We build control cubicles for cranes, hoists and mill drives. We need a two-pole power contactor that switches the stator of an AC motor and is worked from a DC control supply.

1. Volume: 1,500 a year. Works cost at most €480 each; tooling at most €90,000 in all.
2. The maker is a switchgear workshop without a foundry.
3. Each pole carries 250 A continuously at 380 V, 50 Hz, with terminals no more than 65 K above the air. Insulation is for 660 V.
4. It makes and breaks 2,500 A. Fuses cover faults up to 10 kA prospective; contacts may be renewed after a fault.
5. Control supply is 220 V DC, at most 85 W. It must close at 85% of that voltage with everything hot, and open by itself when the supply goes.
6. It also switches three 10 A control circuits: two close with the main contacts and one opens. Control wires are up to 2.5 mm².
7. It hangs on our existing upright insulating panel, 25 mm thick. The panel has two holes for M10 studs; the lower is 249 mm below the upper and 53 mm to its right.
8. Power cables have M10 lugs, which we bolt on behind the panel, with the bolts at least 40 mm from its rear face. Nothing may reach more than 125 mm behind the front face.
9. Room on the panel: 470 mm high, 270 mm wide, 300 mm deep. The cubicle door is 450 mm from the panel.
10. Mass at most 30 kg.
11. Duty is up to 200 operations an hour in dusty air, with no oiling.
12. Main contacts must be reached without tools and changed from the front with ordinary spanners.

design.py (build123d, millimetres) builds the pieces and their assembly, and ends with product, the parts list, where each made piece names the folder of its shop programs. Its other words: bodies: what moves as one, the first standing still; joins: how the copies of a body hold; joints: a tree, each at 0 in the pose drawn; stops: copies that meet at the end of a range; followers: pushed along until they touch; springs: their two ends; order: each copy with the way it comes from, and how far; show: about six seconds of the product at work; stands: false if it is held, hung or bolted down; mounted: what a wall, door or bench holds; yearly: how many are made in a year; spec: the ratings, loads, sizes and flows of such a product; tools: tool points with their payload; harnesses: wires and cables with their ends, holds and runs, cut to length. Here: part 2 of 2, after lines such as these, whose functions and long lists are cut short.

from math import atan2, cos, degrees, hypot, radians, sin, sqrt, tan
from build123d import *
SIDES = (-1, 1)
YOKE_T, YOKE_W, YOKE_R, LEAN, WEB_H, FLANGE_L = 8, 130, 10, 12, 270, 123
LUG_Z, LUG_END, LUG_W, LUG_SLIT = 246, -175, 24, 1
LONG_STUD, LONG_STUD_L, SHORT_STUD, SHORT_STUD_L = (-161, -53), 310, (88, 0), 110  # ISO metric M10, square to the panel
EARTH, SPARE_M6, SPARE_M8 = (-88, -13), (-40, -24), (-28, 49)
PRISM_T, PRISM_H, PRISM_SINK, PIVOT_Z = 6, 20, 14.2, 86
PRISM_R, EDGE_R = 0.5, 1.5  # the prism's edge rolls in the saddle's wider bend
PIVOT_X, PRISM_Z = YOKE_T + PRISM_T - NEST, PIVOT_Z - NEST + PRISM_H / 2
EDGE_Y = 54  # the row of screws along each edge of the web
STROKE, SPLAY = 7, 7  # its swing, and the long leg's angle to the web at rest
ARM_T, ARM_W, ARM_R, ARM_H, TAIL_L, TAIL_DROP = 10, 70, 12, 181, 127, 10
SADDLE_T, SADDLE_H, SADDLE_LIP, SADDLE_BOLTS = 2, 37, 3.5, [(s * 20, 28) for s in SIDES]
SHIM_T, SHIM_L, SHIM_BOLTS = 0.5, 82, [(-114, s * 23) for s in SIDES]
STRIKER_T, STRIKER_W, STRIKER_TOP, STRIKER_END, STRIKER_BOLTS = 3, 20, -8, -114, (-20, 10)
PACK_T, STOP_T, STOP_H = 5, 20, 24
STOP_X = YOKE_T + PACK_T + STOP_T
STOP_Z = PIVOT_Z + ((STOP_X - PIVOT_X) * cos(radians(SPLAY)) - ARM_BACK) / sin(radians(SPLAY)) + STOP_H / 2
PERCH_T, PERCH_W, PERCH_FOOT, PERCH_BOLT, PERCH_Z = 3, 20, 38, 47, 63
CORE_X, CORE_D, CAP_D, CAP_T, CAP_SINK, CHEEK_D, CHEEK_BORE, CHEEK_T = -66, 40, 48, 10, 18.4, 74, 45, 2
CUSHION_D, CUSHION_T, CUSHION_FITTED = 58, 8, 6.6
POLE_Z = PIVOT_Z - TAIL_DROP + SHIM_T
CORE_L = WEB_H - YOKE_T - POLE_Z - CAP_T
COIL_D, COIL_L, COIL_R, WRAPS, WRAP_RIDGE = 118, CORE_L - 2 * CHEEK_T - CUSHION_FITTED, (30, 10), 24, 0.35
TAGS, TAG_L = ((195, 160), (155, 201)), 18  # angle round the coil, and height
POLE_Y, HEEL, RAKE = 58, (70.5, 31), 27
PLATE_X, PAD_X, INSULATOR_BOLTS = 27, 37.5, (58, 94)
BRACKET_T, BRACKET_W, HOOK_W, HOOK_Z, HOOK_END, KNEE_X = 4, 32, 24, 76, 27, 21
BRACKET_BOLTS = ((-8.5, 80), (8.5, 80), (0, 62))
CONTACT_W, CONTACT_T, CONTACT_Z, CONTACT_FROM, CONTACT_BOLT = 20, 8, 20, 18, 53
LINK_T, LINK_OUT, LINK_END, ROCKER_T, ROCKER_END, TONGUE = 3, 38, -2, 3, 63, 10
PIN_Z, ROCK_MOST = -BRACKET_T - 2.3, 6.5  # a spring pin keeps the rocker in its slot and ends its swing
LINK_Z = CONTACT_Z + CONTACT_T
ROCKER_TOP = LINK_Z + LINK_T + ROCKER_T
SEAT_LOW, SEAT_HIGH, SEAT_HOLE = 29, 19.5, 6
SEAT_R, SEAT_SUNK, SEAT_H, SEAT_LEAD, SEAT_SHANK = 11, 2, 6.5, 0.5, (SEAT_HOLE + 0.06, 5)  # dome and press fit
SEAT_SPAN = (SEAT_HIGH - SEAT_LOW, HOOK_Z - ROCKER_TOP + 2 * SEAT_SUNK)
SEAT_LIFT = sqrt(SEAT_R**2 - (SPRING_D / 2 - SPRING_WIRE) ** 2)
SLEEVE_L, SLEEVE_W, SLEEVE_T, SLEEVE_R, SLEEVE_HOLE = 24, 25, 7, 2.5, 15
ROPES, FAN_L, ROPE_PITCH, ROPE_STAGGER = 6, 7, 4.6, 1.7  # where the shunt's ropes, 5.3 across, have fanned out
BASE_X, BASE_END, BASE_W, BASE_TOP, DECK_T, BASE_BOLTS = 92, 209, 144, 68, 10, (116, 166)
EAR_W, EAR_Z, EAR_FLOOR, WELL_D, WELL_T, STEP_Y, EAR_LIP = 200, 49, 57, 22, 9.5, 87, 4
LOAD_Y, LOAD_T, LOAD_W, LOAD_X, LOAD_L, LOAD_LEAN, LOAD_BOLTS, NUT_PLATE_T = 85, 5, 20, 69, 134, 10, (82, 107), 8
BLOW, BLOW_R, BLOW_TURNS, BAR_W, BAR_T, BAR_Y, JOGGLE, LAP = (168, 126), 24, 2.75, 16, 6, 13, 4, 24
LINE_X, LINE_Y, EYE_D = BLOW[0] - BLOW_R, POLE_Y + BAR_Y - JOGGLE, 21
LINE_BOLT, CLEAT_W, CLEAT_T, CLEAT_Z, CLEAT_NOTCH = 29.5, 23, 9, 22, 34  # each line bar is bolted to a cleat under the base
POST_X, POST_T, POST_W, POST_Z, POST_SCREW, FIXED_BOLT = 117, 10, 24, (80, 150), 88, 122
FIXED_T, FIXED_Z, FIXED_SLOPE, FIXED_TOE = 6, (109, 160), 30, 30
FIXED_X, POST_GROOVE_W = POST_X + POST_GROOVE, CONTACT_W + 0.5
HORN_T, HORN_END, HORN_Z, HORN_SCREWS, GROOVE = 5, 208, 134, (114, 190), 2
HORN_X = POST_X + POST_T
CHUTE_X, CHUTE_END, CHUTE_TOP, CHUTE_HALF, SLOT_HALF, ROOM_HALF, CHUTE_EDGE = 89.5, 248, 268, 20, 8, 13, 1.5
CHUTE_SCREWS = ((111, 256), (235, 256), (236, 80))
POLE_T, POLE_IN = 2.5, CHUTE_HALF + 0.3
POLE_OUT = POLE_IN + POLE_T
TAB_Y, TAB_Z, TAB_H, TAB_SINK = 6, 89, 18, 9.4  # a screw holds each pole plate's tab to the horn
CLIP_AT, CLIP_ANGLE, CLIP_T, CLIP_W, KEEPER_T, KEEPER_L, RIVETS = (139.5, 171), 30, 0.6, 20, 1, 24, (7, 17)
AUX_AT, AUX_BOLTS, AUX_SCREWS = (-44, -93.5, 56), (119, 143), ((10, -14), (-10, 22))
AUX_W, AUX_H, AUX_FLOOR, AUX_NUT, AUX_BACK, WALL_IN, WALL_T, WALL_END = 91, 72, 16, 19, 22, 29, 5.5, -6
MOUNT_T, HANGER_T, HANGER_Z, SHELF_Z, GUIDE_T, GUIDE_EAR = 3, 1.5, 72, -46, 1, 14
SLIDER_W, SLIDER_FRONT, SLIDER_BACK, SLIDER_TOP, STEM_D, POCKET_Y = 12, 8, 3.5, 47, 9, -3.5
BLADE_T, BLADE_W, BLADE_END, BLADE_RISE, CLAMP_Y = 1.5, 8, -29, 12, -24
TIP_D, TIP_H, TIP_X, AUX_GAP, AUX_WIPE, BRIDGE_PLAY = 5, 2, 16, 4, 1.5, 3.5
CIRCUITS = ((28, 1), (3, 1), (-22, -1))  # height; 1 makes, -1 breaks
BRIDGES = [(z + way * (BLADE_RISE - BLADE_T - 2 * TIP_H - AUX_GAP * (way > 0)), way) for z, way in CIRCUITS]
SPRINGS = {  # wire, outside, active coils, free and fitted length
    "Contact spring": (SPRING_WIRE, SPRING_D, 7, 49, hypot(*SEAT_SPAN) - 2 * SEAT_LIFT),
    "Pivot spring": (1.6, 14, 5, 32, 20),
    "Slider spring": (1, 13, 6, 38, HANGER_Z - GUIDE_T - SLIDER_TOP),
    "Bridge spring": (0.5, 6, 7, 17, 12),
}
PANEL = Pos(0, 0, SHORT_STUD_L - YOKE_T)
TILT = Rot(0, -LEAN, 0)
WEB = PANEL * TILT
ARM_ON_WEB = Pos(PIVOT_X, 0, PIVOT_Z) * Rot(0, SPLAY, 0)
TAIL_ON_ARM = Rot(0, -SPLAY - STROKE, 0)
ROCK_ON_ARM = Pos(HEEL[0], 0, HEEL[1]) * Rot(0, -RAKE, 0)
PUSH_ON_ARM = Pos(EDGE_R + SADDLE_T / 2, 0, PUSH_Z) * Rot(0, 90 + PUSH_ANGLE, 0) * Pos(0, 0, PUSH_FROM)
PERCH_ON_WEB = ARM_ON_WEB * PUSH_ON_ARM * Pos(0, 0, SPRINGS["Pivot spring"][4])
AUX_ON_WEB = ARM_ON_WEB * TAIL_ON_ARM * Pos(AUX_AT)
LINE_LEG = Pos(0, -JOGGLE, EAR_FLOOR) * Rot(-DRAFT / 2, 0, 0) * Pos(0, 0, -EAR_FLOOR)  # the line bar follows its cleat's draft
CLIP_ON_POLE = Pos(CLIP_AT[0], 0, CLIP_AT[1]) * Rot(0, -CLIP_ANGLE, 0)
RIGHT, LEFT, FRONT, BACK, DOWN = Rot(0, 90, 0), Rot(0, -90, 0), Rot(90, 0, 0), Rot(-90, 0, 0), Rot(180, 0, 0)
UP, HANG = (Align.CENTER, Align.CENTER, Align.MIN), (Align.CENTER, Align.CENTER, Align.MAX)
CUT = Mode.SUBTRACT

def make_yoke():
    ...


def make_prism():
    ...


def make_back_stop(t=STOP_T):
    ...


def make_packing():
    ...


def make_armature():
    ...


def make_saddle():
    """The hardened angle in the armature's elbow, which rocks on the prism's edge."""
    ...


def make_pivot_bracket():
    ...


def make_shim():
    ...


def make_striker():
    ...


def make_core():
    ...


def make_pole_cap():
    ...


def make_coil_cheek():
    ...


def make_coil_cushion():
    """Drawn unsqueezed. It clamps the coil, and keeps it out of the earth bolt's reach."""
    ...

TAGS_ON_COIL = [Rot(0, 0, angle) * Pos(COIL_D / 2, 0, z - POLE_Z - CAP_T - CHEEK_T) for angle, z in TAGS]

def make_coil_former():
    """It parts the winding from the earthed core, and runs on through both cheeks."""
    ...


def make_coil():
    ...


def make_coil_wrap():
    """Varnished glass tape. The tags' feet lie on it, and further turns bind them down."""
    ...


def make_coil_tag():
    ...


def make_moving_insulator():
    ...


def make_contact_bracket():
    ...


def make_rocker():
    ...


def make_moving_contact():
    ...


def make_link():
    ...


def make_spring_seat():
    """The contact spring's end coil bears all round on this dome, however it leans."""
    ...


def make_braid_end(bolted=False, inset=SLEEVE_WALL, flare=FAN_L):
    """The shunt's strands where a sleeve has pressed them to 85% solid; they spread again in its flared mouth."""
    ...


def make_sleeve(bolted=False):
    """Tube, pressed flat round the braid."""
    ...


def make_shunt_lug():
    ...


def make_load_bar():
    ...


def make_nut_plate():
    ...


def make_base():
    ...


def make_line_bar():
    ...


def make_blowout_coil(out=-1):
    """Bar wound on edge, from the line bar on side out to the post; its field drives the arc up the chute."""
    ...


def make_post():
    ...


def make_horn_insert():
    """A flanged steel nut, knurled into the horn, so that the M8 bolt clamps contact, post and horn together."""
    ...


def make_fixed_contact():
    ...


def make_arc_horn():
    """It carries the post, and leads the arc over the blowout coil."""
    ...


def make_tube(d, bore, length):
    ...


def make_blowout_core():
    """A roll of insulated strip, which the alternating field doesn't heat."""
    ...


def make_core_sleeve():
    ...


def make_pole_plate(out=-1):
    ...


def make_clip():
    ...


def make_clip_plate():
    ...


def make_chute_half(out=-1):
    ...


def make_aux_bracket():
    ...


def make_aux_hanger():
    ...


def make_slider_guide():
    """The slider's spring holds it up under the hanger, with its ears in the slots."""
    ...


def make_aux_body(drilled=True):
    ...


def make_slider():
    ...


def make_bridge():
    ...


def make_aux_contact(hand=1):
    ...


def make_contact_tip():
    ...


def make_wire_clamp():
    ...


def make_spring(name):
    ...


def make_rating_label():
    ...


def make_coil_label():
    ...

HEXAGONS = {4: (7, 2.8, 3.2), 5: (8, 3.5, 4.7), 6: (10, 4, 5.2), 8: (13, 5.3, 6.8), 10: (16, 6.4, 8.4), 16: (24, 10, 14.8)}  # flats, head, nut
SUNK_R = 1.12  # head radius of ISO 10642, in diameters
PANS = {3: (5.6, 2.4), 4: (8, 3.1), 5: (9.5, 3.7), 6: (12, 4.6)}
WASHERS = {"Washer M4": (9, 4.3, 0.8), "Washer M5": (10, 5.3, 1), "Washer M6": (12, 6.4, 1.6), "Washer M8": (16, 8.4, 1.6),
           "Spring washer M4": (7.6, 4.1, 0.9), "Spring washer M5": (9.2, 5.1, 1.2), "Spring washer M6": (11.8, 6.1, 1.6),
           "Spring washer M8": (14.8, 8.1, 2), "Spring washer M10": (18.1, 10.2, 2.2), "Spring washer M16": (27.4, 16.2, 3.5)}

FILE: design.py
def hexagon(flats, height):
    with BuildPart() as p:
        Cylinder(flats * 0.58, height, align=UP)
        chamfer(p.edges().filter_by(GeomType.CIRCLE), flats * 0.07)
        with BuildSketch():
            RegularPolygon(flats / 2, 6, major_radius=False)
        extrude(amount=height, mode=Mode.INTERSECT)
    return p.part


def make_stud(d, length):
    with BuildPart() as p:
        Cylinder(d / 2, length, align=HANG)
        chamfer(p.edges().sort_by(Axis.Z)[0], min(0.6, 0.12 * d))
    return p.part


def make_bolt(d, length):
    return make_stud(d, length) + hexagon(*HEXAGONS[d][:2])


def make_nut(d):
    return hexagon(*HEXAGONS[d][::2]) - Cylinder(d / 2, 4 * d)


def make_pan_screw(d, length, slotted=False):
    head, high = PANS[d][0], 0.6 * d if slotted else PANS[d][1]
    with BuildPart() as p:
        add(make_stud(d, length))
        Cylinder(head / 2, high, align=UP)
        fillet(p.edges().sort_by(Axis.Z)[-1], high * 0.55)
        with Locations(*[Pos(0, 0, high) * Rot(0, 0, a) for a in ((45,) if slotted else (0, 90))]):
            Box(head if slotted else head / 2, d / 5, high, mode=CUT)
    return p.part


def make_socket_screw(d, length, sunk=False):
    with BuildPart() as p:
        add(make_stud(d, length))
        if sunk:
            Cone(d / 2, SUNK_R * d, (SUNK_R - 0.5) * d, align=HANG)
        else:
            Cylinder(HEXAGONS[d][0] / 2, d, align=UP)
        with BuildSketch(Plane.XY.offset(0 if sunk else d)):
            RegularPolygon((d / 2 + (1 if sunk else 2)) / 2, 6, major_radius=False)
        extrude(amount=-d / 2, mode=CUT)
    return p.part


def make_washer(name):
    with BuildPart() as p:
        add(make_tube(*WASHERS[name]))
        if name.startswith("Spring"):
            with Locations(Rot(0, 0, -110) * Pos(WASHERS[name][0] / 2, 0, 0) * Rot(20, 0, 0)):
                Box(WASHERS[name][0], 0.6, 10, mode=CUT)
    return p.part


def make_rivet(d, grip, sunk=False):
    r, high = 0.87 * d, (0.4 if sunk else 0.6) * d
    with BuildPart() as p:
        with BuildSketch(Plane.XZ):
            with BuildLine():
                TangentArc((0, high), (r, 0), tangent=(1, 0))
                if sunk:
                    Polyline((r, 0), (d / 2, 0), (d / 2, r - d / 2 - grip), (r, -grip), (0, -grip), (0, high))
                else:
                    Polyline((r, 0), (d / 2, 0), (d / 2, -grip), (r, -grip))
                    TangentArc((0, -grip - high), (r, -grip), tangent=(1, 0))
                    Line((0, -grip - high), (0, high))
            make_face()
        revolve()
    return p.part


ARM = WEB * ARM_ON_WEB
TAIL, ROCK, AUX = ARM * TAIL_ON_ARM, ARM * ROCK_ON_ARM, WEB * AUX_ON_WEB
CORE = WEB * Pos(CORE_X, 0, POLE_Z + CAP_T)
COIL = CORE * Pos(0, 0, CHEEK_T)
EDGES = [WEB * Pos(0, s * EDGE_Y, 0) for s in SIDES]
PUSHES = [e * ARM_ON_WEB * PUSH_ON_ARM for e in EDGES]
POLES = {s: PANEL * Pos(0, s * POLE_Y, 0) for s in SIDES}
HEELS = {s: ROCK * Pos(0, s * POLE_Y, 0) for s in SIDES}
LOADS = [PANEL * Pos(0, s * LOAD_Y, 0) for s in SIDES]
LINES = [p * Pos(LINE_X, s * (BAR_Y + BAR_T / 2), 0) * Rot(0, 0, 90 - 90 * s) for s, p in POLES.items()]
FACING = {-1: FRONT, 1: BACK}
SEATS = [h * at for at in (Pos(SEAT_LOW, 0, ROCKER_TOP), Pos(SEAT_HIGH, 0, HOOK_Z) * DOWN) for h in HEELS.values()]
SPRING_ON_SEAT = Pos(0, 0, -SEAT_SUNK) * Rot(0, degrees(atan2(*SEAT_SPAN)), 0) * Pos(0, 0, SEAT_LIFT)
SLEEVES = [h * Pos(LINK_END, s * LINK_OUT, LINK_Z - SLEEVE_T) for s, h in HEELS.items()]
SHUNT_LUGS = [at * Pos(LOAD_BOLTS[0] - SLEEVE_HOLE, 0, EAR_Z) for at in LOADS]
BLOWS = {s: p * Pos(BLOW[0], 0, BLOW[1]) * BACK * Rot(0, 0, 180) for s, p in POLES.items()}
CLIPS = [p * CLIP_ON_POLE * Pos(0, s * POLE_OUT, 0) * FACING[s] for p in POLES.values() for s in SIDES]
AUX_ROWS = [AUX * Pos(0, 0, z) * Rot(0, 90 - 90 * way, 0) for z, way in CIRCUITS]
BLADES = [at * Rot(0, 90 * s, 0) * Pos(0, 0, WALL_IN) for at in AUX_ROWS for s in SIDES]
BRIDGE_ROWS = [AUX * Pos(0, 0, z) * Rot(0, 90 - 90 * way, 0) for z, way in BRIDGES]
TIPS = [at * Pos(s * TIP_X, 0, BLADE_RISE - BLADE_T / 2) * DOWN for at in AUX_ROWS for s in SIDES]
TIPS += [at * Pos(s * TIP_X, 0, BLADE_T / 2) for at in BRIDGE_ROWS for s in SIDES]
CLAMPS = [at * Pos(0, CLAMP_Y, 0) * Rot(0, 0, 90) for at in BLADES]
CLAMPS += [COIL * at * Pos(TAG_L - 5, 0, 0) for at in TAGS_ON_COIL]
SPRING_SEATS = {  # where each starts, and the bodies at its two ends
    "Contact spring": [(at * SPRING_ON_SEAT, f"contact {i}", "armature") for i, at in enumerate(SEATS[:2], 1)],
    "Pivot spring": [(at, "armature", "frame") for at in PUSHES],
    "Slider spring": [(AUX * Pos(0, 0, SLIDER_TOP), "slider", "frame")],
    "Bridge spring": [(at * Pos(0, 0, -BLADE_T / 2) * DOWN, f"bridge {i}", "slider") for i, at in enumerate(BRIDGE_ROWS, 1)],
}

M6 = ["Spring washer M6", "Bolt M6x12"]
LOCKED_M4, LOCKED_M5, LOCKED_M8 = [[f"Washer M{d}", f"Spring washer M{d}"] for d in (4, 5, 8)]
FASTENINGS = {  # what is stacked on the work, and where
    "core": (["Spring washer M16", "Bolt M16x30"], [WEB * Pos(CORE_X, 0, WEB_H)]),
    "cap": (["Sunk screw M8x20"], [CORE * Pos(0, 0, CAP_SINK / 2 - 8 * SUNK_R - CAP_T) * DOWN]),
    "earth nut": ([*LOCKED_M8, "Nut M8"], [WEB * Pos(*EARTH, WEB_H)]),
    "earth": (["Bolt M8x25"], [WEB * Pos(*EARTH, WEB_H - YOKE_T + 25)]),
    "stud": (["Spring washer M10", "Nut M10"], [PANEL * Pos(*LONG_STUD, LUG_Z)]),
    "stud collar": (["Nut M10"], [PANEL * Pos(*LONG_STUD, LUG_Z - YOKE_T) * DOWN]),
    "prism": (["Sunk screw M6x12"], [e * Pos(YOKE_T + PRISM_T + 6 * SUNK_R - PRISM_SINK / 2, 0, PRISM_Z) * RIGHT for e in EDGES]),
    "stop": (["Spring washer M6", "Screw M6x35"], [e * Pos(STOP_X, 0, STOP_Z) * RIGHT for e in EDGES]),
    "saddle": (M6, [ARM * Pos(EDGE_R, *at) * LEFT for at in SADDLE_BOLTS]),
    "pivot bracket": (M6, [e * Pos(YOKE_T + PERCH_T, 0, PERCH_BOLT) * RIGHT for e in EDGES]),
    "shim": (M6, [TAIL * Pos(*at, SHIM_T - TAIL_DROP) for at in SHIM_BOLTS]),
    "striker": (M6, [TAIL * Pos(AUX_AT[0], y, -TAIL_DROP - ARM_T - STRIKER_T) * DOWN for y in STRIKER_BOLTS]),
    "insulator": ([*LOCKED_M8, "Cap screw M8x25"], [ARM * Pos(PLATE_X, 0, z) * RIGHT for z in INSULATOR_BOLTS]),
    "bracket": (["Spring washer M6", "Bolt M6x25"], [ARM * Pos(PAD_X + BRACKET_T, s * POLE_Y + y, z) * RIGHT for s in SIDES for y, z in BRACKET_BOLTS]),
    "bracket nut": (["Washer M6", "Nut M6"], [ARM * Pos(PLATE_X, s * POLE_Y + y, z) * LEFT for s in SIDES for y, z in BRACKET_BOLTS]),
    "contact": (["Spring washer M8", "Bolt M8x16"], [h * Pos(CONTACT_BOLT, 0, ROCKER_TOP) for h in HEELS.values()]),
    "base": ([*LOCKED_M8, "Cap screw M8x20"], [PANEL * Pos(x, 0, YOKE_T + WELL_T) for x in BASE_BOLTS]),
    "load bar": ([*LOCKED_M8, "Cap screw M8x25"], [at * Pos(LOAD_BOLTS[1], 0, EAR_FLOOR) for at in LOADS]),
    "shunt": ([*LOCKED_M8, "Bolt M8x25"], [at * Pos(SLEEVE_HOLE, 0, SLEEVE_T) for at in SHUNT_LUGS]),
    "fixed contact": ([*LOCKED_M8, "Bolt M8x25"], [p * Pos(FIXED_X - FIXED_T, 0, FIXED_BOLT) * LEFT for p in POLES.values()]),
    "post": ([*LOCKED_M5, "Screw M5x16"], [p * Pos(FIXED_X, 0, POST_SCREW) * LEFT for p in POLES.values()]),
    "horn": ([*LOCKED_M5, "Screw M5x16"], [p * Pos(x, 0, BASE_TOP - DECK_T) * DOWN for p in POLES.values() for x in HORN_SCREWS]),
    "line bar": (["Spring washer M6", "Bolt M6x25"], [at * LINE_LEG * Pos(0, BAR_T / 2, LINE_BOLT) * BACK for at in LINES]),
    "line bar nut": (["Washer M6", "Nut M6"], [at * LINE_LEG * Pos(0, -BAR_T / 2 - CLEAT_T, LINE_BOLT) * FRONT for at in LINES]),
    "tab": (["Sunk screw M4x8"], [p * Pos(HORN_END + 4 * SUNK_R - TAB_SINK / 2, s * TAB_Y, TAB_Z) * RIGHT for p in POLES.values() for s in SIDES]),
    "plates": (["Bolt M6x55"], [p * Pos(BLOW[0], -s * POLE_OUT, BLOW[1]) * FACING[-s] for s, p in POLES.items()]),
    "plates nut": (["Spring washer M6", "Nut M6"], [p * Pos(BLOW[0], s * POLE_OUT, BLOW[1]) * FACING[s] for s, p in POLES.items()]),
    "chute": (["Washer M5", "Slotted screw M5x50"], [p * Pos(x, -s * CHUTE_HALF, z) * FACING[-s] for s, p in POLES.items() for x, z in CHUTE_SCREWS]),
    "chute nut": ([*LOCKED_M5, "Nut M5"], [p * Pos(x, s * CHUTE_HALF, z) * FACING[s] for s, p in POLES.items() for x, z in CHUTE_SCREWS]),
    "aux bracket": (M6, [EDGES[0] * Pos(YOKE_T + MOUNT_T, 0, z) * RIGHT for z in AUX_BOLTS]),
    "aux body": (["Spring washer M4", "Screw M4x12"], [AUX * Pos(x, AUX_BACK + MOUNT_T + HANGER_T, z) * BACK for x, z in AUX_SCREWS]),
    "aux nut": (["Nut M4"], [AUX * Pos(x, AUX_NUT, z) * FRONT * Rot(0, 0, 30) for x, z in AUX_SCREWS]),
    "aux contact": ([*LOCKED_M4, "Screw M4x12"], [at * Pos(0, 0, WALL_T) for at in BLADES]),
    "aux contact nut": (["Nut M4"], [at * Pos(0, 0, -BLADE_T) * DOWN for at in BLADES]),
    "clamp": (["Screw M3x6"], [at * Pos(0, 0, BLADE_T) for at in CLAMPS]),
}
HARDWARE, STACKS = {}, {}
for key, (kinds, places) in FASTENINGS.items():
    for at in places:
        STACKS.setdefault(key, []).append([])
        for kind in kinds:
            HARDWARE.setdefault(kind, []).append(at)
            STACKS[key][-1].append((f"{kind}-{len(HARDWARE[kind])}", at))
            at = at * Pos(0, 0, WASHERS[kind][2] if kind in WASHERS else 0)


def copies(piece, places):
    return [at * piece for at in places]


if __name__ == "__main__":
    poles, heels, H = POLES.values(), HEELS.values(), HARDWARE
    springs = {name: copies(make_spring(name), [seat[0] for seat in seats]) for name, seats in SPRING_SEATS.items()}
    washers = {name: copies(make_washer(name), H[name]) for name in WASHERS}
    assembly = Compound(children=[
        PANEL * make_yoke(),  # Yoke-1
        WEB * Pos(YOKE_T, 0, PRISM_Z) * RIGHT * make_prism(),  # Prism-1
        WEB * Pos(YOKE_T, 0, STOP_Z) * RIGHT * make_packing(),  # Packing-1
        WEB * Pos(YOKE_T + PACK_T, 0, STOP_Z) * RIGHT * make_back_stop(),  # Back stop-1
        *copies(make_pivot_bracket(), EDGES),  # Pivot bracket
        CORE * make_core(),  # Core-1
        CORE * Pos(0, 0, -CAP_T) * DOWN * make_pole_cap(),  # Pole cap-1
        *copies(make_coil_cheek(), [CORE, COIL * Pos(0, 0, COIL_L)]),  # Coil cheek
        CORE * Pos(0, 0, CORE_L - (CUSHION_T + CUSHION_FITTED) / 2) * make_coil_cushion(),  # Coil cushion-1
        CORE * make_coil_former(),  # Coil former-1
        COIL * make_coil(),  # Coil-1
        COIL * make_coil_wrap(),  # Coil wrap-1
        *copies(make_coil_tag(), [COIL * at for at in TAGS_ON_COIL]),  # Coil tag
        ARM * make_armature(),  # Armature-1
        ARM * make_saddle(),  # Saddle-1
        TAIL * Pos(0, 0, -TAIL_DROP) * make_shim(),  # Shim-1
        TAIL * Pos(AUX_AT[0], 0, 0) * make_striker(),  # Striker-1
        ARM * make_moving_insulator(),  # Moving insulator-1
        *copies(make_contact_bracket(), [ARM * Pos(0, s * POLE_Y, 0) for s in SIDES]),  # Contact bracket
        *copies(make_moving_contact(), heels),  # Moving contact
        *copies(make_rocker(), heels),  # Rocker
        *copies(make_link(), [h * Pos(0, 0, LINK_Z + LINK_T / 2) * Rot(90 - 90 * s, 0, 0) for s, h in HEELS.items()]),  # Link
        *copies(make_spring_seat(), SEATS),  # Spring seat
        *copies(make_sleeve(), SLEEVES),  # Sleeve
        *copies(make_shunt_lug(), SHUNT_LUGS),  # Shunt lug
        *copies(make_braid_end(), SLEEVES),  # Braid end
        *copies(make_braid_end(True), SHUNT_LUGS),  # Braid eye
        PANEL * make_base(),  # Base-1
        *copies(make_load_bar(), LOADS),  # Load bar
        *copies(make_nut_plate(), [at * Pos(0, 0, EAR_Z - LOAD_T) for at in LOADS]),  # Nut plate
        *copies(make_line_bar(), LINES),  # Line bar
        BLOWS[-1] * Pos(0, 0, -BAR_Y) * make_blowout_coil(-1),  # Front blowout coil-1
        BLOWS[1] * Pos(0, 0, BAR_Y) * make_blowout_coil(1),  # Rear blowout coil-1
        *copies(make_blowout_core(), [at * Pos(0, 0, -POLE_IN) for at in BLOWS.values()]),  # Blowout core
        *copies(make_core_sleeve(), [at * Pos(0, 0, -CHUTE_HALF) for at in BLOWS.values()]),  # Core sleeve
        *copies(make_post(), [p * Pos(POST_X, 0, 0) for p in poles]),  # Post
        *copies(make_fixed_contact(), [p * Pos(FIXED_X, 0, 0) for p in poles]),  # Fixed contact
        *copies(make_arc_horn(), poles),  # Arc horn
        *copies(make_horn_insert(), [p * Pos(HORN_X + HORN_T, 0, FIXED_BOLT) * LEFT for p in poles]),  # Horn insert
        *copies(make_pole_plate(-1), poles),  # Front pole plate
        *copies(make_pole_plate(1), poles),  # Rear pole plate
        *copies(make_clip(), CLIPS),  # Clip
        *copies(make_clip_plate(), [at * Pos(0, 0, CLIP_T) for at in CLIPS]),  # Clip plate
        *copies(make_chute_half(-1), poles),  # Front chute half
        *copies(make_chute_half(1), poles),  # Rear chute half
        AUX * make_aux_bracket(),  # Aux bracket-1
        AUX * make_aux_hanger(),  # Aux hanger-1
        AUX * Pos(0, 0, HANGER_Z) * make_slider_guide(),  # Slider guide-1
        AUX * make_aux_body(),  # Aux body-1
        AUX * make_slider(),  # Slider-1
        *copies(make_bridge(), BRIDGE_ROWS),  # Bridge
        *copies(make_aux_contact(-1), AUX_ROWS),  # Left aux contact
        *copies(make_aux_contact(1), AUX_ROWS),  # Right aux contact
        *copies(make_contact_tip(), TIPS),  # Contact tip
        *copies(make_wire_clamp(), CLAMPS),  # Wire clamp
        *springs["Contact spring"],  # Contact spring
        *springs["Pivot spring"],  # Pivot spring
        *springs["Slider spring"],  # Slider spring
        *springs["Bridge spring"],  # Bridge spring
        WEB * Pos(13 - FLANGE_L, 0, WEB_H) * make_rating_label(),  # Rating label-1
        COIL * Pos(0, 0, 66) * Rot(0, 0, 215) * make_coil_label(),  # Coil label-1
        PANEL * Pos(*LONG_STUD, LUG_Z + 15) * make_stud(10, LONG_STUD_L),  # Long stud-1
        PANEL * Pos(*SHORT_STUD, YOKE_T) * make_stud(10, SHORT_STUD_L),  # Short stud-1
        *copies(make_rivet(5, PERCH_T), [e * PERCH_ON_WEB * DOWN for e in EDGES]),  # Spring peg
        *copies(make_tube(3, 1.8, 10), [h * Pos(ROCKER_T / 2 - 5, 0, PIN_Z) * RIGHT for h in heels]),  # Rocker pin
        *copies(make_rivet(3, POLE_T + CLIP_T + KEEPER_T, True), [at * Pos(x, 0, CLIP_T + KEEPER_T) for at in CLIPS for x in RIVETS]),  # Clip rivet
        *copies(make_bolt(16, 30), H["Bolt M16x30"]),  # Bolt M16x30
        *copies(make_bolt(8, 25), H["Bolt M8x25"]),  # Bolt M8x25
        *copies(make_bolt(8, 16), H["Bolt M8x16"]),  # Bolt M8x16
        *copies(make_bolt(6, 55), H["Bolt M6x55"]),  # Bolt M6x55
        *copies(make_bolt(6, 25), H["Bolt M6x25"]),  # Bolt M6x25
        *copies(make_bolt(6, 12), H["Bolt M6x12"]),  # Bolt M6x12
        *copies(make_socket_screw(8, 25), H["Cap screw M8x25"]),  # Cap screw M8x25
        *copies(make_socket_screw(8, 20), H["Cap screw M8x20"]),  # Cap screw M8x20
        *copies(make_socket_screw(8, 20, True), H["Sunk screw M8x20"]),  # Sunk screw M8x20
        *copies(make_socket_screw(6, 12, True), H["Sunk screw M6x12"]),  # Sunk screw M6x12
        *copies(make_socket_screw(4, 8, True), H["Sunk screw M4x8"]),  # Sunk screw M4x8
        *copies(make_pan_screw(6, 35), H["Screw M6x35"]),  # Screw M6x35
        *copies(make_pan_screw(5, 16), H["Screw M5x16"]),  # Screw M5x16
        *copies(make_pan_screw(4, 12), H["Screw M4x12"]),  # Screw M4x12
        *copies(make_pan_screw(3, 6), H["Screw M3x6"]),  # Screw M3x6
        *copies(make_pan_screw(5, 50, True), H["Slotted screw M5x50"]),  # Slotted screw M5x50
        *copies(make_nut(10), H["Nut M10"]),  # Nut M10
        *copies(make_nut(8), H["Nut M8"]),  # Nut M8
        *copies(make_nut(6), H["Nut M6"]),  # Nut M6
        *copies(make_nut(5), H["Nut M5"]),  # Nut M5
        *copies(make_nut(4), H["Nut M4"]),  # Nut M4
        *washers["Washer M4"],  # Washer M4
        *washers["Washer M5"],  # Washer M5
        *washers["Washer M6"],  # Washer M6
        *washers["Washer M8"],  # Washer M8
        *washers["Spring washer M4"],  # Spring washer M4
        *washers["Spring washer M5"],  # Spring washer M5
        *washers["Spring washer M6"],  # Spring washer M6
        *washers["Spring washer M8"],  # Spring washer M8
        *washers["Spring washer M10"],  # Spring washer M10
        *washers["Spring washer M16"],  # Spring washer M16
    ])


def point(frame, x=0, y=0, z=0):
    return list((frame * Pos(x, y, z)).position)


def along(frame, x=0, y=0, z=0):
    return list((frame * Pos(x, y, z)).position - frame.position)


def put(names, frame=PANEL, x=0, y=0, z=0):
    """A step of the order: the pieces come from (x, y, z) away in that frame."""
    step, travel = {"put": [names] if isinstance(names, str) else names}, hypot(x, y, z)
    return step | {"from": [v / travel for v in along(frame, x, y, z)], "travel": travel} if travel else step


def group(name, *steps):
    return {"group": name, "steps": list(steps)}


def each(name, *numbers):
    return [f"{name}-{i}" for i in numbers or (1, 2)]


def stacks(key, *numbers):
    return [item for i, stack in enumerate(STACKS[key], 1) if i in numbers or not numbers for item in stack]


def fasten(key, *numbers):
    return [put(name, at, z=int(name.split("-")[0].partition("x")[2] or 14) + 2) for name, at in stacks(key, *numbers)]


def wound_coil():
    return group("coil", put("Coil former-1"), put("Coil-1") | {"in_place": "wound"},
                 *[put(f"Coil tag-{i}", at, x=20) for i, at in enumerate(CLAMPS[6:], 1)],
                 put("Coil wrap-1") | {"in_place": "wound"}, put("Coil label-1", WEB, x=-10, y=-10),
                 put(each("Wire clamp", 7, 8), WEB, z=10), *fasten("clamp", 7, 8))


def pole_plate(i, out):
    k = 2 * i - (out < 0)
    return [group(f"plate {k}", put(POLE_PLATES[k - 1]), put(f"Clip-{k}", y=10 * out), put(f"Clip plate-{k}", y=10 * out),
                  put(each("Clip rivet", 2 * k - 1, 2 * k), y=-10 * out)), put(f"@plate {k}", y=30 * out), *fasten("tab", k)]


def fixed_pole(i, s):
    coil = ("Front", "Rear")[i - 1] + " blowout coil-1"
    return [group(f"pole {i}", put(coil), put(f"Line bar-{i}", y=30 * s), put(f"Post-{i}", x=-30),
                  group(f"horn {i}", put(f"Arc horn-{i}"), put(f"Horn insert-{i}", x=10)), put(f"@horn {i}", y=50 * s), *fasten("post", i),
                  *pole_plate(i, -s), *fasten("plates", i), put(f"Blowout core-{i}", y=60 * s), put(f"Core sleeve-{i}", y=60 * s),
                  *pole_plate(i, s), *fasten("plates nut", i)), put(f"@pole {i}", LINES[i - 1] * LINE_LEG, z=180)]


def fixed_contact(i, s):
    """Fitted once the moving poles are on, and tightened at 3.5 to 4 of overtravel."""
    return [group(f"fixed contact {i}", put(f"Fixed contact-{i}"), *fasten("fixed contact", i)),
            {"put": [f"@fixed contact {i}"], "path": [[-18, 0, 0], [0, 0, -12], [0, 70 * s, 0]]}]


def moving_pole(i, s):
    bolts = range(3 * i - 2, 3 * i + 1)
    return [group(f"bracket {i}", put(f"Contact bracket-{i}"), put(f"Spring seat-{i + 2}", ROCK, z=-20)), put(f"@bracket {i}", ARM, x=30),
            *fasten("bracket", *bolts), *fasten("bracket nut", *bolts),
            group(f"contact {i}", put(f"Link-{i}"), put(f"Sleeve-{i}", ROCK, z=-20), put(f"Braid end-{i}", ROCK, x=-40),
                  put(f"Moving contact-{i}", ROCK, z=-30), put(f"Rocker-{i}", ROCK, z=50), put(f"Spring seat-{i}", ROCK, z=20), *fasten("contact", i)),
            {"put": [f"@contact {i}"], "path": [along(ROCK, z=12), along(ROCK, y=90 * s)]},
            put(f"Rocker pin-{i}", ROCK, x=12), put(f"Contact spring-{i}", y=50 * s)]


CHUTE_WAY = [[18, 0, -2], [0, 0, 160]]  # out of the clips and hooks, then off the horn


def chute(i):
    screws = range(3 * i - 2, 3 * i + 1)
    return [group(f"chute {i}", put(f"Front chute half-{i}"), put(f"Rear chute half-{i}", y=30), *fasten("chute", *screws), *fasten("chute nut", *screws)),
            {"put": [f"@chute {i}"], "path": CHUTE_WAY}]  # its lowest screw hooks under the pole plates


POLE_PLATES = [f"{hand} pole plate-{i}" for i in (1, 2) for hand in ("Front", "Rear")]
AUX_CONTACTS = [f"{hand} aux contact-{i}" for i in (1, 2, 3) for hand in ("Left", "Right")]


def aux_block():
    slider, contacts = [put("Slider-1")], []
    for i, row in enumerate(BRIDGE_ROWS, 1):
        slider += [group(f"bridge {i}", put(f"Bridge-{i}"), put(each("Contact tip", 2 * i + 5, 2 * i + 6), row, z=5)),
                   put(f"@bridge {i}", y=20), put(f"Bridge spring-{i}", y=20)]
    for i, name in enumerate(AUX_CONTACTS, 1):
        contacts += [group(f"aux contact {i}", put(name), put(f"Contact tip-{i}", TIPS[i - 1], z=5), put(f"Wire clamp-{i}", CLAMPS[i - 1], z=10),
                           *fasten("clamp", i), *fasten("aux contact nut", i)), put(f"@aux contact {i}", y=-30)]
    return group("aux", put("Aux bracket-1"), put("Aux body-1", y=-50), *fasten("aux nut"), group("slider", *slider), put("@slider", AUX, z=120),
                 put("Slider spring-1", AUX, z=40), put("Slider guide-1", AUX, z=20), put("Aux hanger-1", AUX, z=70), *fasten("aux body"),
                 *contacts, *fasten("aux contact"))


def shunt(i):
    """Bare copper ropes, pressed into the sleeve on the moving contact and the lug on the load bar."""
    ends, ropes = {"moving": ("Braid end", SLEEVES[i - 1]), "fixed": ("Braid eye", SHUNT_LUGS[i - 1])}, range(1, ROPES + 1)
    return {"name": f"Shunt {i}", "after": f"@lug {i}",  # laid once both its ends are in place
            "ends": {key: {"on": f"{name}-{i}", "by": "lead", "at": point(at, -FAN_L, 0, SLEEVE_T / 2), "out": along(at, x=-1), "row": [0, 1, 0], "amps": 250,
                           "pins": {str(k): point(at, -FAN_L, (k - (ROPES + 1) / 2) * ROPE_PITCH, SLEEVE_T / 2 + SIDES[k % 2] * ROPE_STAGGER) for k in ropes}}
                     for key, (name, at) in ends.items()},
            "runs": [{"via": ["moving", 112, point(PANEL, 28, SIDES[i - 1] * (LOAD_Y + 6), 85), "fixed"], "cover": "twisted"}],
            "wires": [[f"T{i}", f"moving.{k}", f"fixed.{k}", "16 mm2 orange flex", 250 / ROPES] for k in ropes]}


YELLOW, TINNED, BROWN = "#b09a68 zinc steel", "tin", "#b4532a plastic"
MADE = {
    ("mild steel S235", YELLOW): "Yoke, Armature, Packing, Core, Pole cap, Contact bracket, Nut plate",
    ("steel DC01", YELLOW): "Saddle, Pivot bracket, Striker, Front pole plate, Rear pole plate, Clip plate, Aux bracket, Aux hanger, Wire clamp",
    ("steel DC01", "zinc steel"): "Rocker",
    ("case-hardening steel 16MnCr5", YELLOW): "Prism",
    ("free-cutting steel 11SMnPb30", YELLOW): "Spring seat, Horn insert",
    ("spring steel", YELLOW): "Clip, " + ", ".join(SPRINGS),
    ("copper ETP", "silver"): "Moving contact, Fixed contact",
    ("copper ETP", TINNED): "Link, Sleeve, Shunt lug, Load bar, Line bar, Post, Arc horn, Front blowout coil, Rear blowout coil",
    ("brass C260", "brass"): "Shim, Coil tag, Slider guide, Bridge, Left aux contact, Right aux contact",
    ("silver contact AgNi", "silver"): "Contact tip",
    ("electrical steel M270-35A", "steel"): "Blowout core",
    ("copper winding", "copper"): "Coil",
    ("insulation winding", "#a82a26 paint"): "Coil wrap",
    ("bakelite", BROWN): "Base, Moving insulator",
    ("bakelite", "black plastic"): "Aux body, Slider",
    ("BMC", "#b9aeb0 plastic"): "Front chute half, Rear chute half",
    ("phenolic laminate", "#a07c6c plastic"): "Back stop, Core sleeve, Coil former",
    ("silicone", "#8a3a2a plastic"): "Coil cushion",
    ("pressboard", "#8a3a2a paint"): "Coil cheek",
}
STANDARDS = {"Bolt": "ISO4017", "Cap screw": "ISO4762", "Sunk screw": "ISO10642", "Screw": "ISO7045", "Slotted screw": "slotted pan head screw ISO 1580",
             "Nut": "ISO4032", "Washer": "ISO7089", "Spring washer": "spring lock washer DIN 127"}
PIECES = {name: {"folder": name.lower().replace(" ", "_"), "material": material, "finish": finish}
          for (material, finish), names in MADE.items() for name in names.split(", ")}
PIECES |= {name: {"bought": f"{STANDARDS[name.rpartition(' ')[0]]} {name.split()[-1]}", "finish": "zinc steel"} for name in HARDWARE}
PIECES["Clip"]["flexible"] = PIECES["Sleeve"]["set"] = PIECES["Shunt lug"]["set"] = True
PIECES["Slotted screw M5x50"]["threads"] = [{"male": True, "d": 5, "pitch": 0.8, "from": [0, 0, -12], "to": [0, 0, -50]}]
PIECES["Yoke"]["threads"] = [{"male": False, "d": 8, "pitch": 1.25, "from": point(TILT, *EARTH, WEB_H), "to": point(TILT, *EARTH, WEB_H - YOKE_T)}]

product = {
    "name": "Two-pole clapper contactor, 250 A, DC coil",
    "yearly": 1500,
    "pieces": PIECES | {
        "Long stud": {"bought": f"ROD M10x{LONG_STUD_L}", "finish": YELLOW},
        "Short stud": {"bought": f"ROD M10x{SHORT_STUD_L}", "finish": YELLOW},
        "Braid end": {"bought": "bare copper rope 6 x 16 mm2, the length in the sleeve", "material": "copper ETP", "finish": "copper"},
        "Braid eye": {"bought": "bare copper rope 6 x 16 mm2, the length in the lug", "material": "copper ETP", "finish": "copper"},
        "Spring peg": {"bought": f"RIVET 5x{PERCH_T}"},
        "Rocker pin": {"bought": "spring pin ISO 8752 3x10", "material": "spring steel", "finish": "zinc steel"},
        "Clip rivet": {"bought": "countersunk solid rivet DIN 661 3x8", "material": "steel", "finish": YELLOW},
        "Rating label": {"bought": "self-adhesive polyester label 23 x 42", "material": "polyester film", "finish": "white plastic"},
        "Coil label": {"bought": "aramid paper label 15 x 52", "material": "aramid paper", "finish": "#96603c paint"},
    },
    "bodies": {
        "frame": ["Yoke-1"],
        "armature": ["Armature-1", "Saddle-1", "Shim-1", "Striker-1", "Moving insulator-1", *each("Contact bracket"), *each("Spring seat", 3, 4),
                     *[name for key in ("saddle", "shim", "striker", "insulator", "bracket", "bracket nut") for name, _ in stacks(key)]],
        **{f"contact {i}": [f"{name}-{i}" for name in ("Moving contact", "Rocker", "Rocker pin", "Link", "Sleeve", "Braid end", "Spring seat")]
           + [name for name, _ in stacks("contact", i)] for i in (1, 2)},
        "slider": ["Slider-1"],
        **{f"bridge {i}": [f"Bridge-{i}", *each("Contact tip", 2 * i + 5, 2 * i + 6)] for i in (1, 2, 3)},
    },
    "joins": [
        ["Rating label-1", "Yoke-1", "glue"],
        *[[name, "Yoke-1", "glue"] for name in ("Short stud-1", *each("Sunk screw M6x12"))],  # thread locker
        ["Sunk screw M8x20-1", "Core-1", "glue"],  # thread locker
        *[[f"Sunk screw M4x8-{k}", name, "glue"] for k, name in enumerate(POLE_PLATES, 1)],  # thread locker
        *[[f"Horn insert-{i}", f"Arc horn-{i}", "press"] for i in (1, 2)],
        *[[f"Spring seat-{i}", name, "press"] for i, name in enumerate(each("Rocker") + each("Contact bracket"), 1)],
        *[[name, "Coil-1", "solder"] for name in each("Coil tag")],  # soft solder; every other is a silver braze by torch
        ["Coil-1", "Coil former-1", "glue"],  # varnish
        *[[name, "Coil wrap-1", "glue"] for name in ("Coil-1", "Coil label-1", *each("Coil tag"))],  # varnish
        *[[f"Spring peg-{i}", f"Pivot bracket-{i}", "stake"] for i in (1, 2)],
        *[[f"Rocker pin-{i}", f"Rocker-{i}", "press"] for i in (1, 2)],
        *[[f"Sleeve-{i}", f"Link-{i}", "solder"] for i in (1, 2)],
        *[[f"{sleeve}-{i}", f"{end}-{i}", "crimp"] for sleeve, end in (("Sleeve", "Braid end"), ("Shunt lug", "Braid eye")) for i in (1, 2)],
        *[[f"{name}-{i}", f"{hand} blowout coil-1", "solder"] for i, hand in ((1, "Front"), (2, "Rear")) for name in ("Line bar", "Post")],
        *[[f"Contact tip-{i}", name, "solder"] for i, name in enumerate(AUX_CONTACTS + each("Bridge", 1, 1, 2, 2, 3, 3), 1)],
        *[[f"Clip rivet-{k + 1}", name, "stake"] for k in range(8) for name in (f"Clip plate-{k // 2 + 1}", POLE_PLATES[k // 2])],
        *[[f"{('Front', 'Rear')[k % 2]} chute half-{k // 2 + 1}", f"Clip-{k + 1}", "snap"] for k in range(4)],  # a leaf behind a ramp, pulled off by hand
    ],

    "joints": [  # the hinges have no pins: springs hold saddle and rockers on their edges
        {"name": "armature", "type": "hinge", "on": "frame", "moves": "armature", "at": point(ARM), "axis": [0, 1, 0], "range": [0, STROKE]},
        *[{"name": f"wipe {i}", "type": "hinge", "on": "armature", "moves": f"contact {i}", "at": point(at), "axis": [0, -1, 0], "range": [0, ROCK_MOST]}
          for i, at in enumerate(HEELS.values(), 1)],
        {"name": "slider", "type": "slide", "on": "frame", "moves": "slider", "at": point(AUX), "axis": along(AUX, z=1), "range": [0, AUX_GAP + BRIDGE_PLAY]},
        *[{"name": f"bridge {i}", "type": "slide", "on": "slider", "moves": f"bridge {i}", "at": point(at), "axis": along(at, z=-1),
           "range": [-AUX_WIPE * (way < 0), BRIDGE_PLAY - AUX_WIPE * (way < 0)]} for i, (at, (_, way)) in enumerate(zip(BRIDGE_ROWS, BRIDGES), 1)],
    ],
    "stops": [{"joint": "armature", "at": 0, "between": ["Armature-1", "Back stop-1"]},
              {"joint": "armature", "at": STROKE, "between": ["Shim-1", "Pole cap-1"]},
              *[{"joint": f"wipe {i}", "at": 0, "between": [f"Moving contact-{i}", f"Contact bracket-{i}"]} for i in (1, 2)]],
    "followers": [
        *[{"joint": f"wipe {i}", "between": [f"Moving contact-{i}", f"Fixed contact-{i}"], "toward": -1} for i in (1, 2)],
        {"joint": "slider", "between": ["Slider-1", "Striker-1"], "toward": -1},
        *[{"joint": f"bridge {i}", "between": each("Contact tip", 2 * i + 6, 2 * i), "toward": -1} for i in (1, 2, 3)],
    ],
    "springs": [{"copy": f"{name}-{i}", "from": [a, point(at)], "to": [b, point(at, z=SPRINGS[name][4])]}
                for name, seats in SPRING_SEATS.items() for i, (at, a, b) in enumerate(seats, 1)],
    "harnesses": [shunt(1), shunt(2)],
    "order": [
        put("Yoke-1"), put("Prism-1", WEB, x=30), *fasten("prism"), put("Packing-1", WEB, x=30), put("Back stop-1", WEB, x=30), *fasten("stop"),
        group("armature", put("Armature-1"), put("Saddle-1", TAIL, x=-20, z=20), *fasten("saddle")), put("@armature", TAIL, x=150),
        *[step for i in (1, 2) for step in (
            put(f"Pivot spring-{i}", PUSHES[0], z=20), group(f"perch {i}", put(f"Pivot bracket-{i}"), put(f"Spring peg-{i}", PUSHES[0], z=-10)),
            put(f"@perch {i}", PUSHES[0], z=20), *fasten("pivot bracket", i))],
        put("Shim-1", TAIL, z=20), *fasten("shim"), put("Striker-1", TAIL, z=-20), *fasten("striker"),
        group("magnet", put("Core-1"), put("Pole cap-1", WEB, z=-20), *fasten("cap"), put("Coil cheek-1", WEB, z=190),
              wound_coil(), put("@coil", WEB, z=190), put("Coil cheek-2", WEB, z=20), put("Coil cushion-1", WEB, z=20)),
        {"put": ["@magnet"], "path": [along(WEB, z=-2), along(WEB, x=-130)]}, *fasten("core"),
        group("base", put("Base-1"), *fixed_pole(1, -1), *fixed_pole(2, 1), *fasten("horn"), *fasten("line bar"), *fasten("line bar nut"),
              put(each("Load bar"), z=-40), put(each("Nut plate"), z=-40), *fasten("load bar")),
        put("@base", z=200), *fasten("base"),
        group("carrier", put("Moving insulator-1"), *moving_pole(1, -1), *moving_pole(2, 1)),
        put("@carrier", ARM, z=180), *fasten("insulator"), *fixed_contact(1, -1), *fixed_contact(2, 1),
        *[step for i in (1, 2) for step in (group(f"lug {i}", put(f"Shunt lug-{i}"), put(f"Braid eye-{i}", x=-40)), put(f"@lug {i}", x=-30))],
        *fasten("shunt"),
        aux_block(), put("@aux", y=-60), *fasten("aux bracket"), *chute(1), *chute(2),
        put("Short stud-1", z=-20), group("stud", put("Long stud-1"), put("Nut M10-2", z=40)), put("@stud", z=-30), *fasten("stud"),
        group("earth", put(stacks("earth")[0][0]), *[put(name, at, z=-25) for name, at in stacks("earth nut")[::-1]]), put("@earth", WEB, z=12),
        put("Rating label-1", WEB, z=10),
    ],
    # the coil closes the armature, and the springs open it
    "show": [{"move": {"armature": STROKE}, "seconds": 1.5}, {"move": {"armature": 0}, "seconds": 1.5},
             {"move": {"armature": STROKE}, "seconds": 0.5}, {"move": {"armature": STROKE}, "seconds": 1.5}, {"move": {"armature": 0}, "seconds": 0.5}],
    "stands": False,  # in service it is bolted to an upright panel in a cabinet, chutes up; fuses clear a short circuit, after which the contacts are renewed
    "mounted": ["Yoke-1", "Long stud-1", "Short stud-1"],
    "spec": {"size": [425, None, 370], "grams": 26000, "volts": 380, "amps": 250, "hz": 50, "ka": 10, "watts_lost": 130, "cooling": "AN", "ip": "IP00",
             "mates": [[name, "lug M10"] for name in each("Line bar") + each("Load bar")] + [[name, "M10"] for name in ("Long stud-1", "Short stud-1")],
             "swap": {"pull": list(Vector(*CHUTE_WAY[0]).normalized()), "path": CHUTE_WAY, "grip": "Front chute half-1",
                      "release": "Clip-1 and Clip-2 yield to the pull", "live": False, "tools": False}},
}
